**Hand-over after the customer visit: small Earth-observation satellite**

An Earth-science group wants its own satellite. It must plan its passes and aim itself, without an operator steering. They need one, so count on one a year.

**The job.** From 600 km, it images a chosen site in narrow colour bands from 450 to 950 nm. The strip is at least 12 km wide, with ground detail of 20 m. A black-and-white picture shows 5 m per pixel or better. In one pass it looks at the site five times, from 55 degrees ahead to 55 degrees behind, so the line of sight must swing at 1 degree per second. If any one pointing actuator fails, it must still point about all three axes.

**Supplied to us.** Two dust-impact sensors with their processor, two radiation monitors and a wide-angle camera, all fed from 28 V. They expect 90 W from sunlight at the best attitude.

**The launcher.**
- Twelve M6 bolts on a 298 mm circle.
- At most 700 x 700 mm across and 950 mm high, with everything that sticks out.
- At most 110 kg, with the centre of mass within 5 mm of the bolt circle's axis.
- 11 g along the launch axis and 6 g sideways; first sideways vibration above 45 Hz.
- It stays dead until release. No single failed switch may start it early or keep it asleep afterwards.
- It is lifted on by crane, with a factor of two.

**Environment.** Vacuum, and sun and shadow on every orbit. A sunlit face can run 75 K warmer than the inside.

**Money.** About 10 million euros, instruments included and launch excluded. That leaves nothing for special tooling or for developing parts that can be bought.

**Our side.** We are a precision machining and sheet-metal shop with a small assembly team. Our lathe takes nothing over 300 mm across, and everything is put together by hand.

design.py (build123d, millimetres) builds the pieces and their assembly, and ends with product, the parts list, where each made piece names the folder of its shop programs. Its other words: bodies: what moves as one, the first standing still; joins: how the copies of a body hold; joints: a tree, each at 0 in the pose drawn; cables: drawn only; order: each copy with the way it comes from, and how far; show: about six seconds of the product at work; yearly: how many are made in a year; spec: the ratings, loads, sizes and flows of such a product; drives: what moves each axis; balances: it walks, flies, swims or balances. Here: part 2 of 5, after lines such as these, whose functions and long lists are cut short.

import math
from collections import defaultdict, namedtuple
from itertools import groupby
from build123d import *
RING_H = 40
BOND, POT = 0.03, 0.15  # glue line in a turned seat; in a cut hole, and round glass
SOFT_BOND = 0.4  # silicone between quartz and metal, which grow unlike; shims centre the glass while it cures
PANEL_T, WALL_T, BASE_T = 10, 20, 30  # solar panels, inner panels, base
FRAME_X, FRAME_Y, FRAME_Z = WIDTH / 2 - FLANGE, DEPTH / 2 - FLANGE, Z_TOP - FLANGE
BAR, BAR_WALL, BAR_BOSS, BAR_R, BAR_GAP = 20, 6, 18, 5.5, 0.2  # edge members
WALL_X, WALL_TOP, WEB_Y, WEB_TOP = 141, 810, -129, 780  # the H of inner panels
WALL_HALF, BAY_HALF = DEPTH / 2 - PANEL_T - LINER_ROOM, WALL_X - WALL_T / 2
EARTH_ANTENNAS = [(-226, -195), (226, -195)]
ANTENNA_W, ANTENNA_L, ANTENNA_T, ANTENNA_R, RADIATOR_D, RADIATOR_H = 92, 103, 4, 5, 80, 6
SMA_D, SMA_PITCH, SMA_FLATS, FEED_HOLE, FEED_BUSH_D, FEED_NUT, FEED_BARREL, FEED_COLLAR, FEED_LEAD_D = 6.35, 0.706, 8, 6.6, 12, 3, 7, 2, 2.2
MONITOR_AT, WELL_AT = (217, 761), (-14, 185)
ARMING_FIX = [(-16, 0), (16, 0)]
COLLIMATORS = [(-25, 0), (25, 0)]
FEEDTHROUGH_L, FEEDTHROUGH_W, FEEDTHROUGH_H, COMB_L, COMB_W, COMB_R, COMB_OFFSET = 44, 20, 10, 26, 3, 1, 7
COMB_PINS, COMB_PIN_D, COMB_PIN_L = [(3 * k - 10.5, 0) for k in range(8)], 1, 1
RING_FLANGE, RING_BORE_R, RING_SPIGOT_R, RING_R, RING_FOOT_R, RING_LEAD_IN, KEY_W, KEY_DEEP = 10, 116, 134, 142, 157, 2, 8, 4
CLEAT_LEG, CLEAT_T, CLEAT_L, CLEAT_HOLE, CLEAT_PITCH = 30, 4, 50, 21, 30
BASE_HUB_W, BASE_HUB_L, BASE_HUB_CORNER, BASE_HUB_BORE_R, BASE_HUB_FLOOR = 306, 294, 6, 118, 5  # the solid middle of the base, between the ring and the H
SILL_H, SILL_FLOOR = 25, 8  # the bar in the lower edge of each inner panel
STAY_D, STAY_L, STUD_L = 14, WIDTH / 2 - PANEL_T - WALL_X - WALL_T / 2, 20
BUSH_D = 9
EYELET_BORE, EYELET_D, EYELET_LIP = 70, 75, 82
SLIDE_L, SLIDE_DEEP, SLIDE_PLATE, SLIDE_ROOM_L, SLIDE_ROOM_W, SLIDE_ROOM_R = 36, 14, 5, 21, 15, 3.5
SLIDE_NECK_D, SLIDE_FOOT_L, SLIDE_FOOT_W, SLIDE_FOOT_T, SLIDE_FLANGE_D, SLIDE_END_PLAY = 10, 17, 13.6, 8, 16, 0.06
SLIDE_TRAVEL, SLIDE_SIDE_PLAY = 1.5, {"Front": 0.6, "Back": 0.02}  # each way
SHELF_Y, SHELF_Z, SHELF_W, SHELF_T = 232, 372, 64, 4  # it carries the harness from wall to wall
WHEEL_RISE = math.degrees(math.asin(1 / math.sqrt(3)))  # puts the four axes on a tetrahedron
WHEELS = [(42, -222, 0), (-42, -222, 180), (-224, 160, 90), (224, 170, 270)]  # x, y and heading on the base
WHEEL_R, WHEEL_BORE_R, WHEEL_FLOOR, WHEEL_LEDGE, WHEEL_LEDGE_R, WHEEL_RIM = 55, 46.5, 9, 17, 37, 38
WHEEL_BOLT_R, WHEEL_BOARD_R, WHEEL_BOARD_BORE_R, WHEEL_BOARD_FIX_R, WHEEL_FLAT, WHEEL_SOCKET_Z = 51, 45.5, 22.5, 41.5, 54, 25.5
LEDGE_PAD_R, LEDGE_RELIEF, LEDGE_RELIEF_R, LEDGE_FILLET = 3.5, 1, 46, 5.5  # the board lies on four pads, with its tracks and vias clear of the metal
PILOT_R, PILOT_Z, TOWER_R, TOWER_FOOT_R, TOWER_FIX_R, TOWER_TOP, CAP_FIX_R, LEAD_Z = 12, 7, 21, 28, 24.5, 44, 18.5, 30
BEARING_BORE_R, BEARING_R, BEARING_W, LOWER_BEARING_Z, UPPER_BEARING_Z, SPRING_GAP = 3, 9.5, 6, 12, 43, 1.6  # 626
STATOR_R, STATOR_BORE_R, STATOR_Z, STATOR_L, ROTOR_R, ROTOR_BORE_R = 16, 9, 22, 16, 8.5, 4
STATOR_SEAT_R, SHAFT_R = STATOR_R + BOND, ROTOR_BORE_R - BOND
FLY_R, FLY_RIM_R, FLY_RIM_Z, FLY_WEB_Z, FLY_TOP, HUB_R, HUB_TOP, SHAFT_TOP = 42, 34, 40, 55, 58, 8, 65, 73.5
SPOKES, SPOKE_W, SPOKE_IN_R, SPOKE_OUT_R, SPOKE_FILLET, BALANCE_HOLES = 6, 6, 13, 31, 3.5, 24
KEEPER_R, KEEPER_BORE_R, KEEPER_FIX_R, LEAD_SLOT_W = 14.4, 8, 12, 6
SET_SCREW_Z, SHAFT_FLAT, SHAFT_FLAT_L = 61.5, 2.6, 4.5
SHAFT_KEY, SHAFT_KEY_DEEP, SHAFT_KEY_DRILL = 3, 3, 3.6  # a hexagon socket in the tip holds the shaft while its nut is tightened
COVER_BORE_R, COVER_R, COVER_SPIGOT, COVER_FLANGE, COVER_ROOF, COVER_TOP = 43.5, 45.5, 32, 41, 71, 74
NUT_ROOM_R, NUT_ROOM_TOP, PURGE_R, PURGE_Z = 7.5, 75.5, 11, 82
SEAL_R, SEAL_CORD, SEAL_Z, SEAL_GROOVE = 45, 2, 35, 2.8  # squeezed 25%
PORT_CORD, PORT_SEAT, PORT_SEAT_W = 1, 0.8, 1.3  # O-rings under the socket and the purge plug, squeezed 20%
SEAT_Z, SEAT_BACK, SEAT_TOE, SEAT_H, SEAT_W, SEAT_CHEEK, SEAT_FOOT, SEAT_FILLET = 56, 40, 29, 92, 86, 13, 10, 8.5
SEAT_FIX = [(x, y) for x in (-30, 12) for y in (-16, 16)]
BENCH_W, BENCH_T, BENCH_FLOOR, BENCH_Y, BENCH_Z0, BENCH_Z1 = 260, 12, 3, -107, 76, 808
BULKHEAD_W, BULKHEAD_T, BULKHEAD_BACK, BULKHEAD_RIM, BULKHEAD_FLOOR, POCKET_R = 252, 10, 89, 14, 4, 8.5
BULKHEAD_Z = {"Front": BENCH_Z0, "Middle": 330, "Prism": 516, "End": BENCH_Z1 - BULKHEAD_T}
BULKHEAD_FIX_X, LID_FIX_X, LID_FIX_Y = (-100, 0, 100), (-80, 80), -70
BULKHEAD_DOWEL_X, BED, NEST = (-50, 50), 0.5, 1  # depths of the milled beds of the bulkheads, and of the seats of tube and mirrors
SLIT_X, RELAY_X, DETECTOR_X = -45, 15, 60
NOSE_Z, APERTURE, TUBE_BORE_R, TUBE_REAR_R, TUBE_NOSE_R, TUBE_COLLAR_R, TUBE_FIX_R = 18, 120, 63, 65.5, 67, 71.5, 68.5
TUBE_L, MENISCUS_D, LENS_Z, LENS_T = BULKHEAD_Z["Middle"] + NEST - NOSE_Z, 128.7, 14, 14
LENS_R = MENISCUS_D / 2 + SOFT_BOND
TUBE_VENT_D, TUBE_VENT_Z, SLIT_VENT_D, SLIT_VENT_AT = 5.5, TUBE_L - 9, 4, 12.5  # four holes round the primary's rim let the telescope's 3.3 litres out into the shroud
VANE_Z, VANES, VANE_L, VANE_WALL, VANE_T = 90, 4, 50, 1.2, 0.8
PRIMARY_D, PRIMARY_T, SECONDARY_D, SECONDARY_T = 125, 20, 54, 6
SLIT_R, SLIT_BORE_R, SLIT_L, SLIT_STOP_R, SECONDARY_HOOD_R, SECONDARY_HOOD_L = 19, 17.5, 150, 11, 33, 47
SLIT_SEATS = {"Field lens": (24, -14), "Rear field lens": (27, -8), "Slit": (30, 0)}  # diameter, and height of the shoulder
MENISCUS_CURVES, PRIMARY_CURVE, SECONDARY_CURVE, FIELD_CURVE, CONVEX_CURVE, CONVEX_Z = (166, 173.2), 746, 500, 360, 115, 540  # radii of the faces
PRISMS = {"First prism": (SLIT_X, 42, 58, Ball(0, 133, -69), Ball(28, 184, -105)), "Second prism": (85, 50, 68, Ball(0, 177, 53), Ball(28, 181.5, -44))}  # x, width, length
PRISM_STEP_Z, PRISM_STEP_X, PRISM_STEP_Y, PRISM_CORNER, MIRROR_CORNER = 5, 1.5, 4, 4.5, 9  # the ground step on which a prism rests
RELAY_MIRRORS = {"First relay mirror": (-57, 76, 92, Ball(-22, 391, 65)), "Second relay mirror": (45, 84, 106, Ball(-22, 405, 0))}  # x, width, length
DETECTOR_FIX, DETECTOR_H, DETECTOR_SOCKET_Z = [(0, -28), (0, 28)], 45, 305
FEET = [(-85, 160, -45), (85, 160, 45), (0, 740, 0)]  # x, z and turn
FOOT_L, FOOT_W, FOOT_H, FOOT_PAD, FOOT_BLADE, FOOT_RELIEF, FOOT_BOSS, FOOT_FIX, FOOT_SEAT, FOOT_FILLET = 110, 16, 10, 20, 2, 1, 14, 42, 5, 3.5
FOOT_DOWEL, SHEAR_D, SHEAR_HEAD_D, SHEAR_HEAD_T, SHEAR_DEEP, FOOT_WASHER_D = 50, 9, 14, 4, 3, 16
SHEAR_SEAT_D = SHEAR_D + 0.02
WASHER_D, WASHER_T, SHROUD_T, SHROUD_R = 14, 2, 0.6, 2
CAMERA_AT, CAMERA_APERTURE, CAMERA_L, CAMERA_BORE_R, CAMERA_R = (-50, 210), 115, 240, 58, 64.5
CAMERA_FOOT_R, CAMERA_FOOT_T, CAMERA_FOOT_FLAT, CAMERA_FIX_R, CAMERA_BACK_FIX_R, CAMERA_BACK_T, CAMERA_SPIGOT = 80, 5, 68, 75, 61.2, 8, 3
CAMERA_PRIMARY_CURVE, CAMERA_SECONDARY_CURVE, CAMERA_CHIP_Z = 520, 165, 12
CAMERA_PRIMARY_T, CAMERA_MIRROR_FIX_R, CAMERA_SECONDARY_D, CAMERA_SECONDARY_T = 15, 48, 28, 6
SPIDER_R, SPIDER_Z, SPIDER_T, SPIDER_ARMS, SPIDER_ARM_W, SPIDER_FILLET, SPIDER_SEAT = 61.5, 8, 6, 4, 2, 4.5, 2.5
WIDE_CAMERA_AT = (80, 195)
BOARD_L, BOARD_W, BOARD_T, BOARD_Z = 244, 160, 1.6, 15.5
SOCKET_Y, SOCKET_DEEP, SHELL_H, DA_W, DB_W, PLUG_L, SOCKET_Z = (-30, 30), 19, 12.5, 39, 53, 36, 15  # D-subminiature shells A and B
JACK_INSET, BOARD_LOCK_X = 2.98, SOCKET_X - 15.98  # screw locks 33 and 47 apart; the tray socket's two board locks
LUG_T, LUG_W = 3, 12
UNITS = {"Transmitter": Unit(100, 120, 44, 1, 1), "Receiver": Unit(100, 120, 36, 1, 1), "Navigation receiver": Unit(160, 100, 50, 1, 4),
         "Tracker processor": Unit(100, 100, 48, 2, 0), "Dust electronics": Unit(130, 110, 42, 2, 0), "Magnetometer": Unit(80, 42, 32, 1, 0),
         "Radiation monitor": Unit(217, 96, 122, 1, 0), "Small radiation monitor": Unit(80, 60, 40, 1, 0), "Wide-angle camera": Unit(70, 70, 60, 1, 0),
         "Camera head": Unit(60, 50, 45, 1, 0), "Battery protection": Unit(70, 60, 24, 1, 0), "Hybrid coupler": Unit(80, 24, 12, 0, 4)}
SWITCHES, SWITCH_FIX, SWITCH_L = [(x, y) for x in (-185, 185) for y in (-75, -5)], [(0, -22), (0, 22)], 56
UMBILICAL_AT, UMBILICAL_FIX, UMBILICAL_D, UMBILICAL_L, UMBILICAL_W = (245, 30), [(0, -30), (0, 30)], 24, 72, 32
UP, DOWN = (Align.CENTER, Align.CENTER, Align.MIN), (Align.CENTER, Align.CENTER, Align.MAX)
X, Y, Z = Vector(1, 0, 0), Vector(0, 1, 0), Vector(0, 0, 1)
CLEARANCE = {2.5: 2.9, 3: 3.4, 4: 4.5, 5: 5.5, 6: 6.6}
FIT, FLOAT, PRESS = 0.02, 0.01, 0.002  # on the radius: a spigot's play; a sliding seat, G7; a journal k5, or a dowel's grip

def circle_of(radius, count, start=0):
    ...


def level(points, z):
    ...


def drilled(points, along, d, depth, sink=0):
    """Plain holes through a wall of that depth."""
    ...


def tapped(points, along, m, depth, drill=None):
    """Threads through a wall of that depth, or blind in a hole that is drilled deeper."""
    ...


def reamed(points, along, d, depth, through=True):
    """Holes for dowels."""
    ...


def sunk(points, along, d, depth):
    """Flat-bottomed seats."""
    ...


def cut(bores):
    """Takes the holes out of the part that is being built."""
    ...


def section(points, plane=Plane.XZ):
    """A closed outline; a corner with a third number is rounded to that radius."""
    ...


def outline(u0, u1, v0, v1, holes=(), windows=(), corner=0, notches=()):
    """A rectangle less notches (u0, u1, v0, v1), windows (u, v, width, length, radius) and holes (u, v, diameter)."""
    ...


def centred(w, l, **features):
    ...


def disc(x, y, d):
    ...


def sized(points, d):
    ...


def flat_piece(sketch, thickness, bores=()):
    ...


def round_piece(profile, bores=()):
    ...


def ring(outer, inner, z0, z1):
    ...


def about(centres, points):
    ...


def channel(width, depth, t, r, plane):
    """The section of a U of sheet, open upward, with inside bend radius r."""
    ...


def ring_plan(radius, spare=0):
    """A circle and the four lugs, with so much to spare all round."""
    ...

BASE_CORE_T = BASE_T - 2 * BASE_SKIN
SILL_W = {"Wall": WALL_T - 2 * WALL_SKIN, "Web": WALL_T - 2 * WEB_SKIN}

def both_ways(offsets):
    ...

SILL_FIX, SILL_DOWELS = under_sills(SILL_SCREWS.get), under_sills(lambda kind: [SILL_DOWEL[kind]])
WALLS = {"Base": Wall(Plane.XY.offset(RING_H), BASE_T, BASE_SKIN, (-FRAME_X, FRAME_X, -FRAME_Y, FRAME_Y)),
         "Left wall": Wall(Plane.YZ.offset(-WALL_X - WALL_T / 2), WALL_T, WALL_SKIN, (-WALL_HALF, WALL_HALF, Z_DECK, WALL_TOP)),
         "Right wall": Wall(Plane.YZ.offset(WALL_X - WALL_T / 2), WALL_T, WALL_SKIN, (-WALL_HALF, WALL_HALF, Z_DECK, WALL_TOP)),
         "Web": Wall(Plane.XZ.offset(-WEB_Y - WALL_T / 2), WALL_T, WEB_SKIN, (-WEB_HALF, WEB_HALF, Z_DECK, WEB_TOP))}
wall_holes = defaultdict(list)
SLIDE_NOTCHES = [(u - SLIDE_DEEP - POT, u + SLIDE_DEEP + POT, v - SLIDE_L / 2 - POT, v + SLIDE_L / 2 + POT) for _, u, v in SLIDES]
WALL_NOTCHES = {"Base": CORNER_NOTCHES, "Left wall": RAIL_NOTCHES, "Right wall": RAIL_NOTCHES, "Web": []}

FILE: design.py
def make_wall_core(name):
    wall = WALLS[name]
    u0, u1, v0, v1 = wall.bounds
    if name == "Base":
        rim, hub = BAR + BAR_GAP, (0, 0, BASE_HUB_W + 2 * BAR_GAP, BASE_HUB_L + 2 * BAR_GAP, BASE_HUB_CORNER)
        return flat_piece(outline(u0 + rim, u1 - rim, v0 + rim, v1 - rim, holes=wall_holes[name], windows=[hub]), BASE_CORE_T)
    notches = WALL_NOTCHES[name] + SLIDE_NOTCHES * (name != "Web")
    return flat_piece(outline(u0, u1, v0 + SILL_H + BAR_GAP, v1, holes=wall_holes[name], notches=notches), wall.t - 2 * wall.skin)


def slide_slot(face):
    width = SLIDE_NECK_D + 2 * SLIDE_SIDE_PLAY[face]
    with BuildSketch() as slot:
        SlotOverall(width + 2 * SLIDE_TRAVEL, width)
    return slot.sketch


def slide_room():
    return centred(SLIDE_ROOM_L, SLIDE_ROOM_W, corner=SLIDE_ROOM_R)


def make_edge_slide(face):
    """A block that is bonded between a wall's skins, its slotted face flush with the edge at z = 0."""
    slot, room = slide_slot(face), Pos(0, 0, -SLIDE_PLATE) * slide_room()
    with BuildPart() as block:
        Box(SLIDE_L, SILL_W["Wall"], SLIDE_DEEP, align=DOWN)
        extrude(slot, amount=SLIDE_PLATE, dir=-Z, mode=Mode.SUBTRACT)
        extrude(room, amount=SLIDE_DEEP - SLIDE_PLATE, dir=-Z, mode=Mode.SUBTRACT)
    return block.part


SLIDE_NECK_L = SLIDE_PLATE + SLIDE_END_PLAY
SLIDE_THREAD = tapped([(0, 0, 0)], -Z, 5, SLIDE_NECK_L + SLIDE_FOOT_T)


def slide_foot():
    return centred(SLIDE_FOOT_L, SLIDE_FOOT_W, corner=SLIDE_ROOM_R)


def make_slide_nut():
    """Its neck is longer than the slot is deep, so that the screw clamps the panel's bush to the nut alone. The foot keeps it from turning."""
    foot = Pos(0, 0, -SLIDE_NECK_L) * slide_foot()
    with BuildPart() as nut:
        Cylinder(SLIDE_NECK_D / 2, SLIDE_NECK_L, align=DOWN)
        extrude(foot, amount=SLIDE_FOOT_T, dir=-Z)
        cut(SLIDE_THREAD)
    return nut.part


Insert = namedtuple("Insert", "d bore l threaded")
INSERTS = {"Wall insert M4": Insert(11, 4, WALL_T, True), "Wall insert M5": Insert(14, 5, WALL_T, True), "Wall bush M6": Insert(17, SHEAR_SEAT_D, WALL_T, False),
           "Base insert M4": Insert(11, 4, BASE_T, True), "Base bush M6": Insert(17, CLEARANCE[6], BASE_T, False),
           "Base bush M4": Insert(11, CLEARANCE[4], BASE_T, False), "Panel bush M4": Insert(BUSH_D, CLEARANCE[4], PANEL_T, False),
           "Panel bush M6": Insert(FEED_BUSH_D, FEED_HOLE, PANEL_T, False)}


def make_insert(name):
    """A spool, whose waist takes the potting resin."""
    r, bore, l = INSERTS[name].d / 2, INSERTS[name].bore / 2, INSERTS[name].l
    return round_piece([(bore, 0), (r, 0), (r, 3), (r - 1.2, 3), (r - 1.2, l - 3), (r, l - 3), (r, l), (bore, l)])


CLEAT_BORES = (drilled([(CLEAT_HOLE, y, CLEAT_T) for y in (-CLEAT_PITCH / 2, CLEAT_PITCH / 2)], -Z, CLEARANCE[4], CLEAT_T)
               + drilled([(CLEAT_T, y, CLEAT_HOLE) for y in (-CLEAT_PITCH / 2, CLEAT_PITCH / 2)], -X, CLEARANCE[4], CLEAT_T))


def make_cleat():
    with BuildPart() as cleat:
        extrude(section([(0, 0), (CLEAT_LEG, 0), (CLEAT_LEG, CLEAT_T), (CLEAT_T, CLEAT_T), (CLEAT_T, CLEAT_LEG), (0, CLEAT_LEG)]), amount=CLEAT_L / 2, both=True)
        cut(CLEAT_BORES)
    return cleat.part


SHELF_CLEATS = {side: Plane((s * BAY_HALF, SHELF_Y, SHELF_Z), -s * X, -Z) for side, s in (("left inside", -1), ("right inside", 1))}
SHELF_BORES = tapped([(s * (BAY_HALF - CLEAT_HOLE), y, 0) for s in (-1, 1) for y in (-CLEAT_PITCH / 2, CLEAT_PITCH / 2)], Z, 4, SHELF_T)


def shelf_blank():
    return centred(2 * (BAY_HALF - BAR_GAP), SHELF_W, corner=3)


def make_harness_shelf():
    return flat_piece(shelf_blank(), SHELF_T, SHELF_BORES)


STAY_PROFILE = [(0, 0), (STAY_D / 2 - 0.5, 0), (STAY_D / 2, 0.5), (STAY_D / 2, STAY_L - 0.5), (STAY_D / 2 - 0.5, STAY_L), (0, STAY_L)]
STAY_THREADS = [bore for z, way in ((0, Z), (STAY_L, -Z)) for bore in tapped([(0, 0, z)], way, 5, 11.5, drill=14)]
STAY_TOMMY = drilled([(STAY_D / 2, 0, STAY_L - 25)], -X, 4, STAY_D)


def make_panel_stay():
    return round_piece(STAY_PROFILE, STAY_THREADS + STAY_TOMMY)


EYELET_PROFILE = [(EYELET_BORE / 2 + 1, 0), (EYELET_D / 2 - 0.5, 0), (EYELET_D / 2, 0.5), (EYELET_D / 2, WALL_T), (EYELET_LIP / 2, WALL_T), (EYELET_LIP / 2, WALL_T + 1.5),
                  (EYELET_BORE / 2 + 1, WALL_T + 1.5), (EYELET_BORE / 2, WALL_T + 0.5), (EYELET_BORE / 2, 1)]


def make_eyelet():
    return round_piece(EYELET_PROFILE)


BLANKET_T = 2

def make_blanket():
    ports = [(*CAMERA_AT, CAMERA_APERTURE + 3), (*WIDE_CAMERA_AT, 44)] + sized(SILL_FIX, 12)
    windows = ([(*at, ANTENNA_W + 2, ANTENNA_L + 2, ANTENNA_R) for at in EARTH_ANTENNAS] + [(*at, 24, SWITCH_L + 4, 2) for at in SWITCHES]
               + [(*UMBILICAL_AT, UMBILICAL_W + 4, UMBILICAL_L + 4, 2)])
    heads = [(p.X, p.Y, 9) for x, y, heading in WHEELS for p in ((Pos(x, y) * Rot(0, 0, heading) * Pos(*fix)).position for fix in SEAT_FIX)]
    sheet, ring_room = centred(2 * FRAME_X - 4, 2 * FRAME_Y - 4, corner=25, holes=ports + heads, windows=windows), ring_plan(RING_FOOT_R, spare=1)
    with BuildPart() as blanket:
        extrude(sheet, amount=BLANKET_T, dir=Z)
        extrude(ring_room, amount=BLANKET_T, dir=Z, mode=Mode.SUBTRACT)
    return blanket.part


# ================================================================ Reaction wheel
WHEEL_BOLTS = circle_of(WHEEL_BOLT_R, 4, 45)
COVER_FIX = circle_of(WHEEL_BOLT_R, 4, 15) + circle_of(WHEEL_BOLT_R, 4, 75)
TOWER_FIX, CAP_FIX, WHEEL_BOARD_FIX = circle_of(TOWER_FIX_R, 3), circle_of(CAP_FIX_R, 3), circle_of(WHEEL_BOARD_FIX_R, 4, 45)
KEEPER_FIX = circle_of(KEEPER_FIX_R, 3, 60)
WHEEL_BASE_PROFILE = [(0, 0), (WHEEL_R - 0.5, 0), (WHEEL_R, 0.5), (WHEEL_R, WHEEL_RIM), (WHEEL_BORE_R + 0.7, WHEEL_RIM), (WHEEL_BORE_R, WHEEL_RIM - 1.4),
                      (WHEEL_BORE_R, WHEEL_LEDGE), (WHEEL_LEDGE_R, WHEEL_LEDGE), (WHEEL_LEDGE_R, WHEEL_FLOOR), (PILOT_R + 0.5, WHEEL_FLOOR),
                      (PILOT_R, WHEEL_FLOOR - 0.5), (PILOT_R, PILOT_Z), (0, PILOT_Z)]
WHEEL_BASE_BORES = (drilled(level(WHEEL_BOLTS, WHEEL_RIM), -Z, CLEARANCE[4], WHEEL_RIM) + tapped(level(COVER_FIX, WHEEL_RIM), -Z, 3, 6, drill=8)
                    + tapped(level(WHEEL_BOARD_FIX, WHEEL_LEDGE), -Z, 3, 6, drill=8) + tapped(level(TOWER_FIX, WHEEL_FLOOR), -Z, 3, 6, drill=7.4))
WHEEL_SOCKET_BORE = tapped([(WHEEL_FLAT, 0, WHEEL_SOCKET_Z)], -X, 10, 8.5)
WHEEL_SOCKET_SEAT = sunk([(WHEEL_FLAT, 0, WHEEL_SOCKET_Z)], -X, 10 + 2 * PORT_SEAT_W, PORT_SEAT)


def ledge_relief():
    """What is milled off the ledge, round the pads of the board's screws."""
    with BuildSketch() as relief:
        Circle(LEDGE_RELIEF_R - LEDGE_FILLET)
        with Locations(WHEEL_BOARD_FIX):
            Circle(LEDGE_PAD_R + LEDGE_FILLET, mode=Mode.SUBTRACT)
        offset(amount=LEDGE_FILLET)
    return relief.sketch


def make_wheel_base():
    relief = Pos(0, 0, WHEEL_LEDGE) * ledge_relief()
    with BuildPart() as base:
        revolve(section(WHEEL_BASE_PROFILE), Axis.Z)
        extrude(relief, amount=LEDGE_RELIEF, dir=-Z, mode=Mode.SUBTRACT)
        with Locations((WHEEL_FLAT, 0, 0)):
            Box(5, WHEEL_R, WHEEL_RIM, align=(Align.MIN, Align.CENTER, Align.MIN), mode=Mode.SUBTRACT)
        cut(WHEEL_BASE_BORES + WHEEL_SOCKET_BORE + WHEEL_SOCKET_SEAT)
    return base.part


TOWER_FOOT_Z, LOWER_BEARING_TOP, UPPER_BEARING_TOP = WHEEL_FLOOR + 3, LOWER_BEARING_Z + BEARING_W, UPPER_BEARING_Z + BEARING_W
TOWER_PROFILE = [(8, PILOT_Z + 0.3), (PILOT_R - FIT - 0.3, PILOT_Z + 0.3), (PILOT_R - FIT, PILOT_Z + 0.6), (PILOT_R - FIT, WHEEL_FLOOR), (TOWER_FOOT_R, WHEEL_FLOOR),
                 (TOWER_FOOT_R, TOWER_FOOT_Z), (TOWER_R, TOWER_FOOT_Z), (TOWER_R, TOWER_TOP), (STATOR_SEAT_R + 0.4, TOWER_TOP), (STATOR_SEAT_R, TOWER_TOP - 0.4),
                 (STATOR_SEAT_R, STATOR_Z), (KEEPER_R + 0.2, STATOR_Z), (KEEPER_R + 0.2, LOWER_BEARING_TOP), (BEARING_R + 0.4, LOWER_BEARING_TOP),
                 (BEARING_R + FLOAT, LOWER_BEARING_TOP - 0.4), (BEARING_R + FLOAT, LOWER_BEARING_Z), (8, LOWER_BEARING_Z)]
TOWER_BORES = (drilled(level(TOWER_FIX, TOWER_FOOT_Z), -Z, CLEARANCE[3], 3) + tapped(level(CAP_FIX, TOWER_TOP), -Z, 2.5, 6, drill=7.5)
               + tapped(level(KEEPER_FIX, LOWER_BEARING_TOP), -Z, 2.5, 6, drill=7))
LEAD_SLOT_Z = LEAD_Z - 2


def lead_slot():
    """Open to the tower's mouth, so that the stator goes in with its lead."""
    return outline(-TOWER_R - LEAD_SLOT_W, LEAD_SLOT_W - STATOR_R, -LEAD_SLOT_W / 2, LEAD_SLOT_W / 2)


def make_motor_tower():
    slot = Pos(0, 0, LEAD_SLOT_Z) * lead_slot()
    with BuildPart() as tower:
        revolve(section(TOWER_PROFILE), Axis.Z)
        extrude(slot, amount=TOWER_TOP - LEAD_SLOT_Z, dir=Z, mode=Mode.SUBTRACT)
        cut(TOWER_BORES)
    return tower.part


def make_bearing_keeper():
    """It holds the lower bearing's outer ring, which slides into its seat, against the shoulder."""
    with BuildPart() as keeper:
        Cylinder(KEEPER_R, RETAINER_T, align=UP)
        cut(drilled([(0, 0, 0)], Z, 2 * KEEPER_BORE_R, RETAINER_T) + drilled(level(KEEPER_FIX, 0), Z, CLEARANCE[2.5], RETAINER_T))
    return keeper.part


CAP_Z, CAP_STOP, CAP_TOP, RETAINER_T = TOWER_TOP - 3, UPPER_BEARING_Z - 0.6, UPPER_BEARING_TOP + SPRING_GAP, 1  # the outer ring floats off the stop
CAP_PROFILE = [(7.5, CAP_Z), (STATOR_SEAT_R - FIT - 0.4, CAP_Z), (STATOR_SEAT_R - FIT, CAP_Z + 0.4), (STATOR_SEAT_R - FIT, TOWER_TOP), (TOWER_R, TOWER_TOP),
               (TOWER_R, CAP_TOP), (BEARING_R + 0.4, CAP_TOP), (BEARING_R + FLOAT, CAP_TOP - 0.4), (BEARING_R + FLOAT, CAP_STOP), (7.5, CAP_STOP)]
CAP_BORES = drilled(level(CAP_FIX, CAP_TOP), -Z, CLEARANCE[2.5], CAP_TOP - TOWER_TOP)


def make_bearing_cap():
    return round_piece(CAP_PROFILE, CAP_BORES)


def make_spring_retainer():
    with BuildPart() as retainer:
        Cylinder(TOWER_R, RETAINER_T, align=UP)
        cut(drilled([(0, 0, 0)], Z, 14, RETAINER_T) + drilled(level(CAP_FIX, 0), Z, CLEARANCE[2.5], RETAINER_T))
    return retainer.part


JOURNAL_R, HUB_SEAT_R, THREAD_Z = BEARING_BORE_R + PRESS, BEARING_BORE_R - 0.015, HUB_TOP + 0.2
SHAFT_PROFILE = [(0, LOWER_BEARING_Z - 0.5), (JOURNAL_R - 0.4, LOWER_BEARING_Z - 0.5), (JOURNAL_R, LOWER_BEARING_Z - 0.1), (JOURNAL_R, LOWER_BEARING_TOP),
                 (SHAFT_R, LOWER_BEARING_TOP), (SHAFT_R, UPPER_BEARING_Z), (JOURNAL_R, UPPER_BEARING_Z), (JOURNAL_R, UPPER_BEARING_TOP),
                 (HUB_SEAT_R, UPPER_BEARING_TOP + 0.5), (HUB_SEAT_R, THREAD_Z - 1.5), (2.3, THREAD_Z - 1.5), (2.3, THREAD_Z), (3, THREAD_Z),
                 (3, SHAFT_TOP - 0.7), (2.3, SHAFT_TOP), (0, SHAFT_TOP)]


def make_wheel_shaft():
    with BuildPart() as shaft:
        revolve(section(SHAFT_PROFILE), Axis.Z)
        with Locations((SHAFT_FLAT, 0, SET_SCREW_Z)):
            Box(2, 8, SHAFT_FLAT_L + 0.5, align=(Align.MIN, Align.CENTER, Align.CENTER), mode=Mode.SUBTRACT)
        with BuildSketch(Plane.XY.offset(SHAFT_TOP)):
            RegularPolygon(SHAFT_KEY / 2, 6, major_radius=False)
        extrude(amount=-SHAFT_KEY_DEEP, mode=Mode.SUBTRACT)
        cut(sunk([(0, 0, SHAFT_TOP)], -Z, SHAFT_KEY - 0.05, SHAFT_KEY_DRILL))
    return shaft.part


SPACER_PROFILE = ring(9.5, 6.1, UPPER_BEARING_TOP, FLY_WEB_Z)


def make_hub_spacer():
    return round_piece(SPACER_PROFILE)


FLY_PROFILE = [(BEARING_BORE_R + 0.005, FLY_WEB_Z), (FLY_RIM_R, FLY_WEB_Z), (FLY_RIM_R, FLY_RIM_Z + 0.5), (FLY_RIM_R + 0.5, FLY_RIM_Z), (FLY_R - 0.5, FLY_RIM_Z), (FLY_R, FLY_RIM_Z + 0.5),
               (FLY_R, FLY_TOP - 0.5), (FLY_R - 0.5, FLY_TOP), (HUB_R, FLY_TOP), (HUB_R, HUB_TOP - 0.5), (HUB_R - 0.5, HUB_TOP), (BEARING_BORE_R + 0.005, HUB_TOP)]
FLY_BORES = tapped(level(circle_of((FLY_R + FLY_RIM_R) / 2, BALANCE_HOLES, 180 / BALANCE_HOLES), FLY_TOP), -Z, 3, 4, drill=5.5)
FLY_SET_SCREW = tapped([(HUB_R, 0, SET_SCREW_Z)], -X, 3, 5.5)


def sector_windows(inner, outer, arms, arm_w, corner):
    with BuildSketch() as windows:
        Circle(outer)
        Circle(inner, mode=Mode.SUBTRACT)
        with PolarLocations(outer / 2, arms):
            Rectangle(outer + 2, arm_w, mode=Mode.SUBTRACT)
        fillet(windows.vertices(), corner)
    return windows.sketch


def spoke_windows():
    return sector_windows(SPOKE_IN_R, SPOKE_OUT_R, SPOKES, SPOKE_W, SPOKE_FILLET)


def make_flywheel():
    windows = Pos(0, 0, FLY_WEB_Z) * spoke_windows()
    with BuildPart() as wheel:
        revolve(section(FLY_PROFILE), Axis.Z)
        extrude(windows, amount=FLY_TOP - FLY_WEB_Z, dir=Z, mode=Mode.SUBTRACT)
        cut(FLY_BORES + FLY_SET_SCREW)
    return wheel.part


SPIGOT_R, GROOVE_Z = WHEEL_BORE_R - 2 * FIT, (SEAL_Z - SEAL_GROOVE / 2, SEAL_Z + SEAL_GROOVE / 2)
COVER_PROFILE = [(COVER_BORE_R, COVER_SPIGOT), (SPIGOT_R - 0.4, COVER_SPIGOT), (SPIGOT_R, COVER_SPIGOT + 0.4), (SPIGOT_R, GROOVE_Z[0]), (SEAL_R, GROOVE_Z[0]), (SEAL_R, GROOVE_Z[1]),
                 (SPIGOT_R, GROOVE_Z[1]), (SPIGOT_R, WHEEL_RIM), (WHEEL_R, WHEEL_RIM), (WHEEL_R, COVER_FLANGE), (COVER_R, COVER_FLANGE), (COVER_R, COVER_TOP, 4),
                 (PURGE_R, COVER_TOP), (PURGE_R, PURGE_Z), (0, PURGE_Z), (0, NUT_ROOM_TOP), (NUT_ROOM_R, NUT_ROOM_TOP), (NUT_ROOM_R, COVER_ROOF), (COVER_BORE_R, COVER_ROOF, 2)]
COVER_JACKS = circle_of(WHEEL_BOLT_R, 2, 90)  # two of the cover's screws, run in here, lift it off its seal
COVER_BORES = (drilled(level(WHEEL_BOLTS, COVER_FLANGE), -Z, CLEARANCE[4], 3) + drilled(level(COVER_FIX, COVER_FLANGE), -Z, CLEARANCE[3], 3)
               + tapped(level(COVER_JACKS, COVER_FLANGE), -Z, 3, 3))
PURGE_BORE = tapped([(0, 0, PURGE_Z)], -Z, 5, PURGE_Z - NUT_ROOM_TOP)
PURGE_SEAT = sunk([(0, 0, PURGE_Z)], -Z, 5 + 2 * PORT_SEAT_W, PORT_SEAT)


def make_wheel_cover():
    return round_piece(COVER_PROFILE, COVER_BORES + PURGE_BORE + PURGE_SEAT)


def make_wheel_board():
    with BuildPart() as board:
        Cylinder(WHEEL_BOARD_R, BOARD_T, align=UP)
        cut(drilled([(0, 0, 0)], Z, 2 * WHEEL_BOARD_BORE_R, BOARD_T) + drilled(level(WHEEL_BOARD_FIX, 0), Z, 3.2, BOARD_T))
    return board.part


def make_stator():
    return round_piece(ring(2 * STATOR_R, 2 * STATOR_BORE_R, STATOR_Z, STATOR_Z + STATOR_L))


def make_rotor():
    return round_piece(ring(2 * ROTOR_R, 2 * ROTOR_BORE_R, STATOR_Z + 1, STATOR_Z + STATOR_L - 1))


def make_bearing_ring(inner):
    """626 with C3 play. Only the inner ring is tight, which takes about 3 microns of its 8 to 23."""
    r = BEARING_R
    return round_piece(ring(10.2, 6, 0, BEARING_W) if inner else [(5.4, 0), (r - 0.3, 0), (r, 0.3), (r, BEARING_W - 0.3), (r - 0.3, BEARING_W), (5.4, BEARING_W)])


def make_preload_spring():
    """Three waves, 3 high when free; drawn 0.2 higher than the gap that it presses in."""
    t, rise = 0.25, SPRING_GAP + 0.2
    rims = [Edge.make_spline([(x, y, (rise - t) * (1 - math.cos(k * math.pi / 4)) / 2) for k, (x, y) in enumerate(circle_of(d / 2, 24))], periodic=True) for d in (14.6, 18.6)]
    with BuildPart() as spring:
        add(Solid.extrude(Face.make_surface_from_curves(*rims), Z * t))
    return spring.part


def make_seal(bore, cord):
    with BuildPart() as seal:
        Torus((bore + cord) / 2, cord / 2)
    return seal.part


def make_wheel_socket():
    """Hermetic circular socket: thread M10 x 1 below z = 0, keyed barrel above."""
    with BuildPart() as socket:
        Cylinder(5, 7, align=DOWN)
        with BuildSketch():
            RegularPolygon(7, 6, major_radius=False)
        extrude(amount=3)
        Cylinder(4.5, 10, align=UP)
    return socket.part


ELBOW_Z, ELBOW_L = 18, 14


def make_wheel_plug():
    with BuildPart() as plug:
        revolve(section([(4.5, 3), (6.5, 3), (6.5, 24), (0, 24), (0, 10), (4.5, 10)]), Axis.Z)
        with Locations(Plane((0, 0, ELBOW_Z), z_dir=Y)):
            Cylinder(5.5, ELBOW_L, align=UP)
    return plug.part


SEAT = Pos(0, 0, SEAT_Z) * Rot(0, 90 - WHEEL_RISE, 0) * Rot(0, 0, 180)  # the wheel on its bracket, socket uphill
SEAT_SLOPE = math.tan(math.radians(WHEEL_RISE))
SEAT_PROFILE = [(-SEAT_BACK, 0), (SEAT_TOE, 0), (SEAT_TOE, SEAT_Z - SEAT_TOE / SEAT_SLOPE), ((SEAT_Z - SEAT_H) * SEAT_SLOPE, SEAT_H), (-SEAT_BACK, SEAT_H)]
SEAT_BORES = tapped([(SEAT * Pos(x, y)).position for x, y in WHEEL_BOLTS], -Plane(SEAT).z_dir, 4, 10.5, drill=13)
SEAT_FOOT_BORES = tapped(level(SEAT_FIX, 0), Z, 4, SEAT_FOOT)
SEAT_GAP = SEAT_W / 2 - SEAT_CHEEK


def make_wheel_bracket():
    with BuildPart() as bracket:
        extrude(section(SEAT_PROFILE), amount=SEAT_W / 2, both=True)
        slot = [(-SEAT_GAP, SEAT_H + 1), (-SEAT_GAP, SEAT_FOOT, SEAT_FILLET), (SEAT_GAP, SEAT_FOOT, SEAT_FILLET), (SEAT_GAP, SEAT_H + 1)]
        extrude(section(slot, Plane.YZ), amount=SEAT_BACK + 1, both=True, mode=Mode.SUBTRACT)
        cut(SEAT_BORES + SEAT_FOOT_BORES)
    return bracket.part


# ================================================================ Spectrometer
BENCH = Plane((0, BENCH_Y, 0), X, -Y)  # its back, which faces the web
BENCH_FACE = BENCH_Y + BENCH_T
BULKHEAD_FOOT = BENCH_FACE - BED
BENCH_FIX, BENCH_DOWELS = ([(x, z + BULKHEAD_T / 2) for z in BULKHEAD_Z.values() for x in row] for row in (BULKHEAD_FIX_X, BULKHEAD_DOWEL_X))
FOOT_PLACES, FOOT_PADS = [Pos(x, z) * Rot(0, 0, turn) for x, z, turn in FEET], both_ways([FOOT_FIX])
FOOT_DOWELS = both_ways([FOOT_DOWEL])
BENCH_PADS, BENCH_FOOT_DOWELS = ([(place * Pos(*point)).position for place in FOOT_PLACES for point in points] for points in (FOOT_PADS, FOOT_DOWELS))
PAD_RIBS = sorted({round((place * Pos(*point)).position.Y) for place in FOOT_PLACES for point in both_ways([(FOOT_FIX + FOOT_DOWEL) / 2])})
BENCH_RIBS = sorted([(z, 18) for z in {z for _, z in BENCH_FIX} | set(PAD_RIBS)] + [(262, 4), (430, 4), (630, 4)])
BENCH_ROWS = [(a + wa / 2, b - wb / 2) for (a, wa), (b, wb) in zip(BENCH_RIBS, BENCH_RIBS[1:])]
BENCH_POCKET_W, BENCH_COLUMNS = 59, [(k - 1.5) * 63 for k in range(4)]
BENCH_VENTS = [(0, z) for z in PAD_RIBS[:2]] + [(x, PAD_RIBS[2]) for x in BULKHEAD_FIX_X[::2]]
BENCH_BORES = drilled(level(BENCH_FIX + BENCH_VENTS, 0), -Z, CLEARANCE[4], BENCH_T) + tapped(BENCH_PADS, -Z, 4, 8.2, drill=10)
BENCH_DOWEL_BORES = reamed(level(BENCH_DOWELS, 0) + BENCH_FOOT_DOWELS, -Z, 4 - 2 * PRESS, BENCH_T)


def bench_blank():
    return outline(-BENCH_W / 2, BENCH_W / 2, BENCH_Z0, BENCH_Z1, corner=3)


def bench_beds():
    return [outline(-BENCH_W / 2 - 8, BENCH_W / 2 + 8, z - 1, z + BULKHEAD_T + 1) for z in BULKHEAD_Z.values()]


def make_optical_bench():
    beds = [Pos(0, 0, -BENCH_T) * bed for bed in bench_beds()]
    with BuildPart() as bench:
        extrude(bench_blank(), amount=-BENCH_T)
        with BuildSketch():
            for a, b in BENCH_ROWS:
                with Locations([(x, (a + b) / 2) for x in BENCH_COLUMNS]):
                    RectangleRounded(BENCH_POCKET_W, b - a, POCKET_R)
        extrude(amount=BENCH_FLOOR - BENCH_T, mode=Mode.SUBTRACT)
        for bed in beds:
            extrude(bed, amount=BED, dir=Z, mode=Mode.SUBTRACT)
        cut(BENCH_BORES + BENCH_DOWEL_BORES)
    return bench.part


FOOT_BORES = (drilled(level(FOOT_PADS, FOOT_H), -Z, CLEARANCE[4], FOOT_H) + tapped([(0, 0, FOOT_H)], -Z, 6, FOOT_H - FOOT_RELIEF)
              + reamed(level(FOOT_DOWELS, FOOT_H), -Z, 4 + 2 * FLOAT, FOOT_H))
FOOT_SEATS = sunk(level(FOOT_PADS, FOOT_H), -Z, 8, FOOT_H - FOOT_SEAT)


def foot_flanks():
    """What is milled away on each side of the two blades."""
    return [outline(*sorted((i * FOOT_BOSS / 2, i * (FOOT_L / 2 - FOOT_PAD))), *sorted((j * FOOT_BLADE / 2, j * (FOOT_W / 2 + FOOT_FILLET + 1))), corner=FOOT_FILLET)
            for i in (-1, 1) for j in (-1, 1)]


def make_flexure_foot():
    flanks = foot_flanks()
    with BuildPart() as foot:
        Box(FOOT_L, FOOT_W, FOOT_H, align=UP)
        Box(FOOT_L - 2 * FOOT_PAD, FOOT_W, FOOT_RELIEF, align=UP, mode=Mode.SUBTRACT)
        for flank in flanks:
            extrude(flank, amount=FOOT_H, dir=Z, mode=Mode.SUBTRACT)
        cut(FOOT_BORES + FOOT_SEATS + sunk([(0, 0, FOOT_H)], -Z, SHEAR_SEAT_D, SHEAR_DEEP))
    return foot.part


def make_thermal_washer():
    return round_piece(ring(WASHER_D, CLEARANCE[6], 0, WASHER_T))


def make_foot_washer():
    return round_piece(ring(FOOT_WASHER_D, SHEAR_D + 0.3, 0, WASHER_T))


SHEAR_L = WALL_T + WASHER_T + SHEAR_DEEP - 0.3
SHEAR_PROFILE = [(CLEARANCE[6] / 2, -SHEAR_L), (SHEAR_D / 2 - 0.3, -SHEAR_L), (SHEAR_D / 2, 0.3 - SHEAR_L), (SHEAR_D / 2, 0), (SHEAR_HEAD_D / 2, 0), (SHEAR_HEAD_D / 2, SHEAR_HEAD_T),
                 (CLEARANCE[6] / 2, SHEAR_HEAD_T)]


def make_shear_pin():
    """It is pushed through the web's bush into the foot, and stops short of the floor there."""
    return round_piece(SHEAR_PROFILE)


CONVEX_D = 46
TUBE_FIX = about([(SLIT_X, 0)], circle_of(TUBE_FIX_R, 4, 45))
BULKHEAD_FOOT_BORES = (tapped([(x, BULKHEAD_FOOT, BULKHEAD_T / 2) for x in BULKHEAD_FIX_X], Y, 4, 9.7, drill=11.5)
                       + reamed([(x, BULKHEAD_FOOT, BULKHEAD_T / 2) for x in BULKHEAD_DOWEL_X], Y, 4 + 2 * FLOAT, 9, through=False))
BULKHEAD_EDGE_BORES = (tapped([(x, BULKHEAD_BACK, BULKHEAD_T / 2) for x in LID_FIX_X], -Y, 3, 7, drill=9)
                       + [b for side in (-1, 1) for b in tapped([(side * BULKHEAD_W / 2, LID_FIX_Y, BULKHEAD_T / 2)], -side * X, 3, 7, drill=9)])
BULKHEAD_WINDOWS = {"Front": [(74, -3, 76, 150, POCKET_R)], "Middle": [], "End": [],
                    "Prism": [(x, 0, w - 2 * PRISM_STEP_X + 1, l - 2 * PRISM_STEP_Y + 1, PRISM_CORNER) for x, w, l, _, _ in PRISMS.values()]
                    + [(0, y, 220, 30, POCKET_R) for y in (-64, 59)]}
BULKHEAD_POCKETS = [(a, b, BENCH_FACE + BULKHEAD_RIM, BULKHEAD_BACK - BULKHEAD_RIM)
                    for a, b in ((BULKHEAD_RIM - BULKHEAD_W / 2, RELAY_X - 2), (RELAY_X + 2, BULKHEAD_W / 2 - BULKHEAD_RIM))]
BULKHEAD_VENTS = drilled([(x * (BULKHEAD_W - BULKHEAD_RIM) / 2, y, BULKHEAD_T) for x in (-1, 1) for y in (BENCH_FACE + BULKHEAD_RIM / 2, BULKHEAD_BACK - BULKHEAD_RIM / 2)],
                         -Z, CLEARANCE[5], BULKHEAD_T)
MIDDLE_BORES = (drilled(level(TUBE_FIX, BULKHEAD_FLOOR), -Z, CLEARANCE[3], BULKHEAD_FLOOR)
                + drilled(level(about([(DETECTOR_X, 0)], DETECTOR_FIX), BULKHEAD_FLOOR), -Z, CLEARANCE[4], BULKHEAD_FLOOR))
BULKHEAD_PORTS = {"Front": [(SLIT_X, 0, 2 * TUBE_NOSE_R + 0.4)], "Middle": [(DETECTOR_X, 0, 26)], "Prism": [], "End": []}


def bulkhead_blank(name, spare=0):
    """With so much to spare at the foot, which is milled square."""
    return outline(-BULKHEAD_W / 2, BULKHEAD_W / 2, BULKHEAD_FOOT - spare, BULKHEAD_BACK, corner=4, holes=BULKHEAD_PORTS[name], windows=BULKHEAD_WINDOWS[name])


def bulkhead_seats(name):
    """The milled seats that centre, clock and level the optics: outline, lower and upper height."""
    def oblong(x, w, l, corner, glue=POT):
        return Pos(x, 0) * centred(w + 2 * glue, l + 2 * glue, corner=corner + glue)
    if name == "Middle":
        return [(disc(SLIT_X, 0, 2 * (TUBE_COLLAR_R + FIT)), 0, NEST), (disc(SLIT_X, 0, 2 * (SLIT_R + BOND)), 0, BULKHEAD_FLOOR)]
    if name == "Prism":
        return ([(oblong(x, w, l, PRISM_CORNER, SOFT_BOND), PRISM_STEP_Z, BULKHEAD_T) for x, w, l, _, _ in PRISMS.values()]
                + [(disc(RELAY_X, 0, CONVEX_D + 2 * BOND), BULKHEAD_T - NEST, BULKHEAD_T)])
    return [(oblong(x, w, l, MIRROR_CORNER), 0, NEST) for x, w, l, _ in RELAY_MIRRORS.values() if name == "End"]


def make_bulkhead(name):
    pockets = [] if BULKHEAD_WINDOWS[name] else [(outline(*bounds, corner=POCKET_R), BULKHEAD_FLOOR, BULKHEAD_T) for bounds in BULKHEAD_POCKETS]
    hollows = [(Pos(0, 0, low) * shape, high - low) for shape, low, high in pockets + bulkhead_seats(name)]
    with BuildPart() as bulkhead:
        extrude(bulkhead_blank(name, BED), amount=BULKHEAD_T)
        split(bisect_by=Plane((0, BULKHEAD_FOOT, 0), z_dir=Y))
        for shape, depth in hollows:
            extrude(shape, amount=depth, dir=Z, mode=Mode.SUBTRACT)
        cut(BULKHEAD_FOOT_BORES + BULKHEAD_EDGE_BORES + BULKHEAD_VENTS * (name != "Front") + MIDDLE_BORES * (name == "Middle"))
    return bulkhead.part


TUBE_PROFILE = [(LENS_R + 0.5, 0), (TUBE_NOSE_R - 0.5, 0), (TUBE_NOSE_R, 0.5), (TUBE_NOSE_R, TUBE_L - 20), (TUBE_COLLAR_R, TUBE_L - 14), (TUBE_COLLAR_R, TUBE_L),
                (TUBE_REAR_R, TUBE_L), (TUBE_REAR_R, VANE_Z), (TUBE_BORE_R, VANE_Z), (TUBE_BORE_R, LENS_Z + LENS_T), (LENS_R, LENS_Z + LENS_T), (LENS_R, 0.5)]
TUBE_BORES = tapped(level(circle_of(TUBE_FIX_R, 4, 45), TUBE_L), -Z, 3, 8, drill=10)

TUBE_VENTS = [bore for x, y in circle_of(TUBE_COLLAR_R, 4) for bore in drilled([(x, y, TUBE_VENT_Z)], -Vector(x, y).normalized(), TUBE_VENT_D, TUBE_COLLAR_R - TUBE_BORE_R)]
LENS_RING_PROFILE = ring(2 * (LENS_R - 2 * BOND), APERTURE, LENS_Z - 8, LENS_Z)
VANE_R = TUBE_REAR_R - POT
VANE_PROFILE = [(PRIMARY_D / 2, 0), (VANE_R, 0), (VANE_R, VANE_L), (VANE_R - VANE_WALL, VANE_L), (VANE_R - VANE_WALL, VANE_T), (PRIMARY_D / 2, VANE_T)]
SLIT_FLANGE_R, SLIT_FLANGE_T, SLIT_STOP_Z = SLIT_R + 5, 3, SLIT_SEATS["Field lens"][1] - 2
SLIT_STEPS = [(d / 2 + SOFT_BOND, z) for d, z in SLIT_SEATS.values()][::-1]
SLIT_INSIDE = [(SLIT_STEPS[0][0], SLIT_FLANGE_T)] + [p for (r, z), (lesser, _) in zip(SLIT_STEPS, SLIT_STEPS[1:] + [(SLIT_STOP_R, 0)]) for p in ((r, z), (lesser, z))]
SLIT_PROFILE = [(SLIT_BORE_R, -SLIT_L), (SLIT_R - 0.5, -SLIT_L), (SLIT_R, 0.5 - SLIT_L), (SLIT_R, 0), (SLIT_FLANGE_R, 0), (SLIT_FLANGE_R, SLIT_FLANGE_T),
                *SLIT_INSIDE, (SLIT_STOP_R, SLIT_STOP_Z), (SLIT_BORE_R, SLIT_STOP_Z)]
SLIT_VENT = drilled([(SLIT_VENT_AT, 0, SLIT_FLANGE_T)], -Z, SLIT_VENT_D, SLIT_FLANGE_T - SLIT_STOP_Z)
SECONDARY_SEAT_R, SECONDARY_LIP_R, SECONDARY_LIP_T = SECONDARY_D / 2 + SOFT_BOND, SECONDARY_D / 2 - 2, 1
SECONDARY_HOOD_PROFILE = [(SECONDARY_LIP_R, -SECONDARY_LIP_T), (SECONDARY_SEAT_R + 1, -SECONDARY_LIP_T), (SECONDARY_SEAT_R + 1, SECONDARY_T),
                          (SECONDARY_HOOD_R, SECONDARY_HOOD_L), (SECONDARY_HOOD_R - 1, SECONDARY_HOOD_L), (SECONDARY_SEAT_R, SECONDARY_T), (SECONDARY_SEAT_R, 0), (SECONDARY_LIP_R, 0)]


def make_telescope_tube():
    return round_piece(TUBE_PROFILE, TUBE_BORES + TUBE_VENTS)


def make_lens_ring():
    return round_piece(LENS_RING_PROFILE)


def make_vane():
    """A cup: the first stands on the tube's shoulder, and each on the one before."""
    return round_piece(VANE_PROFILE)


def make_slit_barrel():
    """It centres the primary mirror, and has a shoulder for each lens and for the slit. A groove past the lenses vents the rooms between them."""
    return round_piece(SLIT_PROFILE, SLIT_VENT)


def make_secondary_hood():
    return round_piece(SECONDARY_HOOD_PROFILE)


def sag(curve, r):
    """How far a face of that radius stands from its vertex at r; a negative radius is hollow on an upper face, and bulges on a lower one."""
    return math.copysign(abs(curve) - math.sqrt(curve ** 2 - r ** 2), curve) if curve else 0


def make_optic(d, t, below=0, above=0, hole=0, spot=0, land=0, bores=()):
    """A lens or mirror, t thick at its rim, with the radii of its faces. A flat spot on top takes a cemented mirror, a flat land at the rim its seat."""
    r, inner = d / 2 - land, hole / 2
    with BuildPart() as optic:
        with BuildSketch(Plane.XZ):
            with BuildLine():
                ends = []
                for z, curve, start in ((0, below, inner), (t, above, max(inner, spot / 2))):
                    points = [(u, z + sag(curve, r) - sag(curve, u)) for u in (start, (start + r) / 2, r)]
                    ThreePointArc(points) if curve else Line(points[::2])
                    ends.append((inner, points[0][1]))
                    if start > inner:
                        Line(ends[-1], points[0])
                Polyline((r, 0), (d / 2, 0), (d / 2, t), (r, t)) if land else Line((r, 0), (r, t))
                Line(ends)
            make_face()
        revolve(axis=Axis.Z)
        if bores:
            cut(bores)
    return optic.part


MENISCUS_LAND, MENISCUS_SPOT = 3, 20
SECONDARY_Z = LENS_Z + LENS_T + sag(MENISCUS_CURVES[1], MENISCUS_D / 2 - MENISCUS_LAND) - sag(MENISCUS_CURVES[1], MENISCUS_SPOT / 2)
CONVEX_SEAT_Z = BULKHEAD_Z["Prism"] + BULKHEAD_T - NEST
CONVEX_T = CONVEX_Z - CONVEX_SEAT_Z - sag(CONVEX_CURVE, CONVEX_D / 2)


def ball(face):
    return Pos(face.aside, 0, face.z - math.sqrt(face.radius ** 2 - face.aside ** 2)) * Rot(90, 0, 0) * Solid.make_sphere(face.radius)


def make_prism(name):
    """A wedge of fused quartz between two spherical faces."""
    _, w, l, lower, upper = PRISMS[name]
    flange = Pos(0, 0, PRISM_STEP_Z) * centred(w, l, corner=PRISM_CORNER)
    with BuildPart() as prism:
        extrude(flange, amount=40, dir=Z)
        extrude(centred(w - 2 * PRISM_STEP_X, l - 2 * PRISM_STEP_Y, corner=PRISM_CORNER), amount=40, both=True)
        add(ball(upper), mode=Mode.INTERSECT)
        add(ball(lower), mode=Mode.SUBTRACT)
    return prism.part


def make_relay_mirror(name):
    """It hangs by its flat back at z = 0."""
    _, w, l, face = RELAY_MIRRORS[name]
    with BuildPart() as mirror:
        extrude(centred(w, l, corner=MIRROR_CORNER), amount=-45)
        add(ball(face), mode=Mode.SUBTRACT)
    return mirror.part


DETECTOR_SOCKET = Plane((0, BULKHEAD_BACK - 3, DETECTOR_SOCKET_Z - BULKHEAD_Z["Middle"]), X, Y).location


def make_detector():
    with BuildPart() as detector:
        extrude(outline(-30, 30, -40, BULKHEAD_BACK - 3, corner=3), amount=-DETECTOR_H)
        cut(drilled(level(DETECTOR_FIX, 0), -Z, 4, 10) + drilled([(0, 0, 0)], -Z, 24, 5))
        add(DETECTOR_SOCKET * socket_shell(DA_W))
    return detector.part


SHROUD_W, SHROUD_DEEP, SHROUD_L = BULKHEAD_W + 2 * SHROUD_T, BULKHEAD_BACK + SHROUD_T - BENCH_FACE - 0.5, BENCH_Z1 - BENCH_Z0
SHROUD = Plane((0, BULKHEAD_BACK + SHROUD_T, BENCH_Z0), X, -Y)
SHROUD_LEVELS = [z + BULKHEAD_T / 2 - BENCH_Z0 for z in BULKHEAD_Z.values()]
SHROUD_SIDE_Z, SHROUD_WINDOW = BULKHEAD_BACK + SHROUD_T - LID_FIX_Y, (DETECTOR_X, DETECTOR_SOCKET_Z - BENCH_Z0, DA_W + 4, 19, 2)


def make_shroud():
    with BuildPart() as shroud:
        extrude(channel(SHROUD_W, SHROUD_DEEP, SHROUD_T, SHROUD_R, Plane.XZ), amount=SHROUD_L, dir=Y)
        with BuildSketch():
            with Locations(SHROUD_WINDOW[:2]):
                RectangleRounded(*SHROUD_WINDOW[2:])
        extrude(amount=SHROUD_T, mode=Mode.SUBTRACT)
        cut(drilled([(x, v, 0) for x in LID_FIX_X for v in SHROUD_LEVELS], Z, CLEARANCE[3], SHROUD_T)
            + drilled([(-SHROUD_W / 2, v, SHROUD_SIDE_Z) for v in SHROUD_LEVELS], X, CLEARANCE[3], SHROUD_W))
    return shroud.part


# ================================================================ Cased units, plugs and sockets
LOCK_FLATS, NOSE_L, PLUG_SHELL = 4.6, 6, 0.4  # a D-subminiature's nose and screw locks stand 6 over its flange, which is 1 thick


def nose_outline(width, wall=0):
    """The keyed nose of a D-subminiature shell of that width, or the shell of that wall round it."""
    half, r = width / 2 - 7, 1.5
    nose = section([(-half + 1.4, -4, r), (half - 1.4, -4, r), (half, 4, r), (-half, 4, r)], Plane.XY)
    with BuildSketch() as face:
        add(nose)
        if wall:
            offset(amount=wall)
    return face.sketch


def socket_shell(width, locks=True):
    with BuildPart() as shell:
        Box(width, SHELL_H, 1, align=UP)
        extrude(nose_outline(width), amount=1 + NOSE_L, dir=Z)
        if locks:
            with BuildSketch(), GridLocations(width - 2 * JACK_INSET, 0, 2, 1):
                RegularPolygon(LOCK_FLATS / 2, 6, major_radius=False, rotation=30)
            extrude(amount=1 + NOSE_L)
    return shell.part


def make_plug(width):
    """As mated: its shell goes over the whole nose, and its flange bears on the screw locks."""
    with BuildPart() as plug:
        half, flange = width / 2, 1 + NOSE_L
        extrude(section([(-half, flange), (half, flange), (half, 18), (half - 6, 18), (half - 6, PLUG_L), (6 - half, PLUG_L), (6 - half, 18), (-half, 18)]), amount=7.5, both=True)
        with BuildSketch(Plane.XY.offset(18)):
            with GridLocations(width - 2 * JACK_INSET, 0, 2, 1):
                Circle(2.5)
        extrude(amount=PLUG_L - 20)  # jack screws
        extrude(Pos(0, 0, 1) * nose_outline(width, PLUG_SHELL), amount=NOSE_L, dir=Z)
        extrude(nose_outline(width), amount=flange, dir=Z, mode=Mode.SUBTRACT)
    return plug.part


def unit_fix(name):
    unit = UNITS[name]
    return [(x * (unit.l / 2 - 8), y * (unit.w + LUG_W) / 2) for x in (-1, 1) for y in (-1, 1)]


def unit_sockets(name):
    unit = UNITS[name]
    return [Plane((unit.l / 2, y, SOCKET_Z), Y, X).location for y in ((), (0,), (-30, 30))[unit.sockets]]


def unit_coax(name):
    unit = UNITS[name]
    return [(20 * k - 10 * (unit.coax - 1), 0) for k in range(unit.coax)]


COAX_L = 12  # a mated SMA pair
MONITOR_Z = 726


def make_unit(name):
    unit = UNITS[name]
    shells = [place * socket_shell(DA_W) for place in unit_sockets(name)]
    with BuildPart() as case:
        extrude(centred(unit.l, unit.w + 2 * LUG_W, corner=3, holes=sized(unit_fix(name), CLEARANCE[4])), amount=LUG_T)
        extrude(centred(unit.l, unit.w, corner=3), amount=unit.h)
        extrude(Pos(0, 0, unit.h - 2.5) * centred(unit.l + 2, unit.w + 2, windows=[(0, 0, unit.l - 1, unit.w - 1, 2.5)]), amount=0.5, mode=Mode.SUBTRACT)  # lid seam
        cut(drilled([(x * (unit.l / 2 - 5), y * (unit.w / 2 - 5), unit.h) for x in (-1, 1) for y in (-1, 1)], -Z, 4.5, 0.6))  # lid screws
        if shells:
            add(shells)
        if unit.coax:
            with BuildSketch(Plane.XY.offset(unit.h)):
                with Locations(unit_coax(name)):
                    RegularPolygon(4, 6, major_radius=False)
            extrude(amount=COAX_L)
        if name == "Radiation monitor":
            cut(drilled([(-unit.l / 2, MONITOR_AT[1] - MONITOR_Z, MONITOR_AT[0] + x - WALL_X - WALL_T / 2) for x, _ in COLLIMATORS], X, 20, 15))
        if name == "Camera head":
            cut(sunk([(0, 0, 0)], Z, 24, CAMERA_CHIP_Z))
        if name == "Wide-angle camera":
            Cylinder(15, BASE_T - 4, align=DOWN)
    return case.part


FEEDTHROUGH_SOCKET = Pos(0, COMB_OFFSET, FEEDTHROUGH_H)


def make_feedthrough():
    """Its comb ends flush with the outer skin, with a pin for each of six strings and two for the return."""
    with BuildPart() as feedthrough:
        with Locations((0, COMB_OFFSET)):
            Box(FEEDTHROUGH_L, FEEDTHROUGH_W, FEEDTHROUGH_H, align=UP)
        extrude(centred(COMB_L, COMB_W, corner=COMB_R), amount=-PANEL_T)
        with Locations(level(COMB_PINS, -PANEL_T)):
            Cylinder(COMB_PIN_D / 2, COMB_PIN_L, align=DOWN)
        add(FEEDTHROUGH_SOCKET * socket_shell(DA_W))
    return feedthrough.part


ARMING_DEEP = 20


def make_arming_socket():
    with BuildPart() as socket:
        Box(42, 24, 7, align=DOWN)
        Cylinder(11, ARMING_DEEP, align=DOWN)
        Cylinder(9, 9, align=UP)
        cut(drilled(level(ARMING_FIX, 0), -Z, 3, 7))
    return socket.part


def make_arming_plug():
    return round_piece([(9, 2), (11.5, 2), (11.5, 14, 2), (0, 14), (0, 9), (9, 9)])


ARMING_LEAD_L = 16


def make_arming_lead_plug():
    """It goes over the socket's tail, inside the satellite."""
    return round_piece([(11, -6), (13, -6), (13, ARMING_LEAD_L, 2), (0, ARMING_LEAD_L), (0, 0), (11, 0)])


UMBILICAL_TAIL = BASE_T + 10


def make_umbilical_socket():
    """Its flange lies under the base; the launcher's plug pulls straight out of it at separation."""
    with BuildPart() as socket:
        extrude(centred(UMBILICAL_W, UMBILICAL_L, corner=4, holes=sized(UMBILICAL_FIX, CLEARANCE[4])), amount=LUG_T)
        Cylinder(UMBILICAL_D / 2 + 1, 24, align=UP)
        Cylinder(UMBILICAL_D / 2, UMBILICAL_TAIL, align=DOWN)
        cut(sunk([(0, 0, 24)], -Z, UMBILICAL_D - 1, 10))
    return socket.part


def make_separation_switch():
    """As it stands on the launcher, whose pad in the plane of the ring's face holds the plunger 4 in and the contact open."""
    with BuildPart() as switch:
        extrude(centred(20, SWITCH_L, corner=3, holes=sized(SWITCH_FIX, CLEARANCE[4])), amount=LUG_T)
        Box(20, 24, 26, align=UP)
        Cylinder(3, RING_H, align=UP)
    return switch.part


PROBE_L, PROBE_H = 14, 4


def make_thermistor():
    return flat_piece(centred(PROBE_L, 10, corner=2), PROBE_H)


HOLDER_L, HOLDER_LIFT, HOLDER_LOOP, HOLDER_STRAP = 18, 9, 12.6, 1


def make_cable_holder():
    """A bonded foot with its tie, drawn round a full bundle of nine leads."""
    width = HOLDER_LOOP + 2 * HOLDER_STRAP
    with BuildPart() as holder:
        Box(HOLDER_L, width, 1.2, align=UP)
        Box(4, width, HOLDER_LIFT + width / 2, align=UP)
        with BuildSketch(Plane.YZ):
            with Locations((0, HOLDER_LIFT)):
                RectangleRounded(HOLDER_LOOP, HOLDER_LOOP, 2)
        extrude(amount=HOLDER_L, both=True, mode=Mode.SUBTRACT)
    return holder.part


# ================================================================ Cameras and star tracker
CAMERA_FIX, CAMERA_BACK_FIX = circle_of(CAMERA_FIX_R, 4, 45), circle_of(CAMERA_BACK_FIX_R, 4)
CAMERA_MIRROR_FIX, SPIDER_TOP = circle_of(CAMERA_MIRROR_FIX_R, 3), SPIDER_Z + SPIDER_T
CAMERA_PROFILE = [(SPIDER_R + 0.5, 0), (CAMERA_FOOT_R, 0), (CAMERA_FOOT_R, CAMERA_FOOT_T), (CAMERA_R, CAMERA_FOOT_T), (CAMERA_R, 22), (CAMERA_BORE_R + 2.5, 26),
                  (CAMERA_BORE_R + 2.5, CAMERA_L - 24), (CAMERA_R, CAMERA_L - 14), (CAMERA_R, CAMERA_L), (CAMERA_BORE_R + 0.4, CAMERA_L), (CAMERA_BORE_R, CAMERA_L - 0.4),
                  (CAMERA_BORE_R, SPIDER_TOP), (SPIDER_R, SPIDER_TOP), (SPIDER_R, 0.5)]
CAMERA_BORES = drilled(level(CAMERA_FIX, 0), Z, CLEARANCE[4], CAMERA_FOOT_T) + tapped(level(CAMERA_BACK_FIX, CAMERA_L), -Z, 3, 9, drill=11)
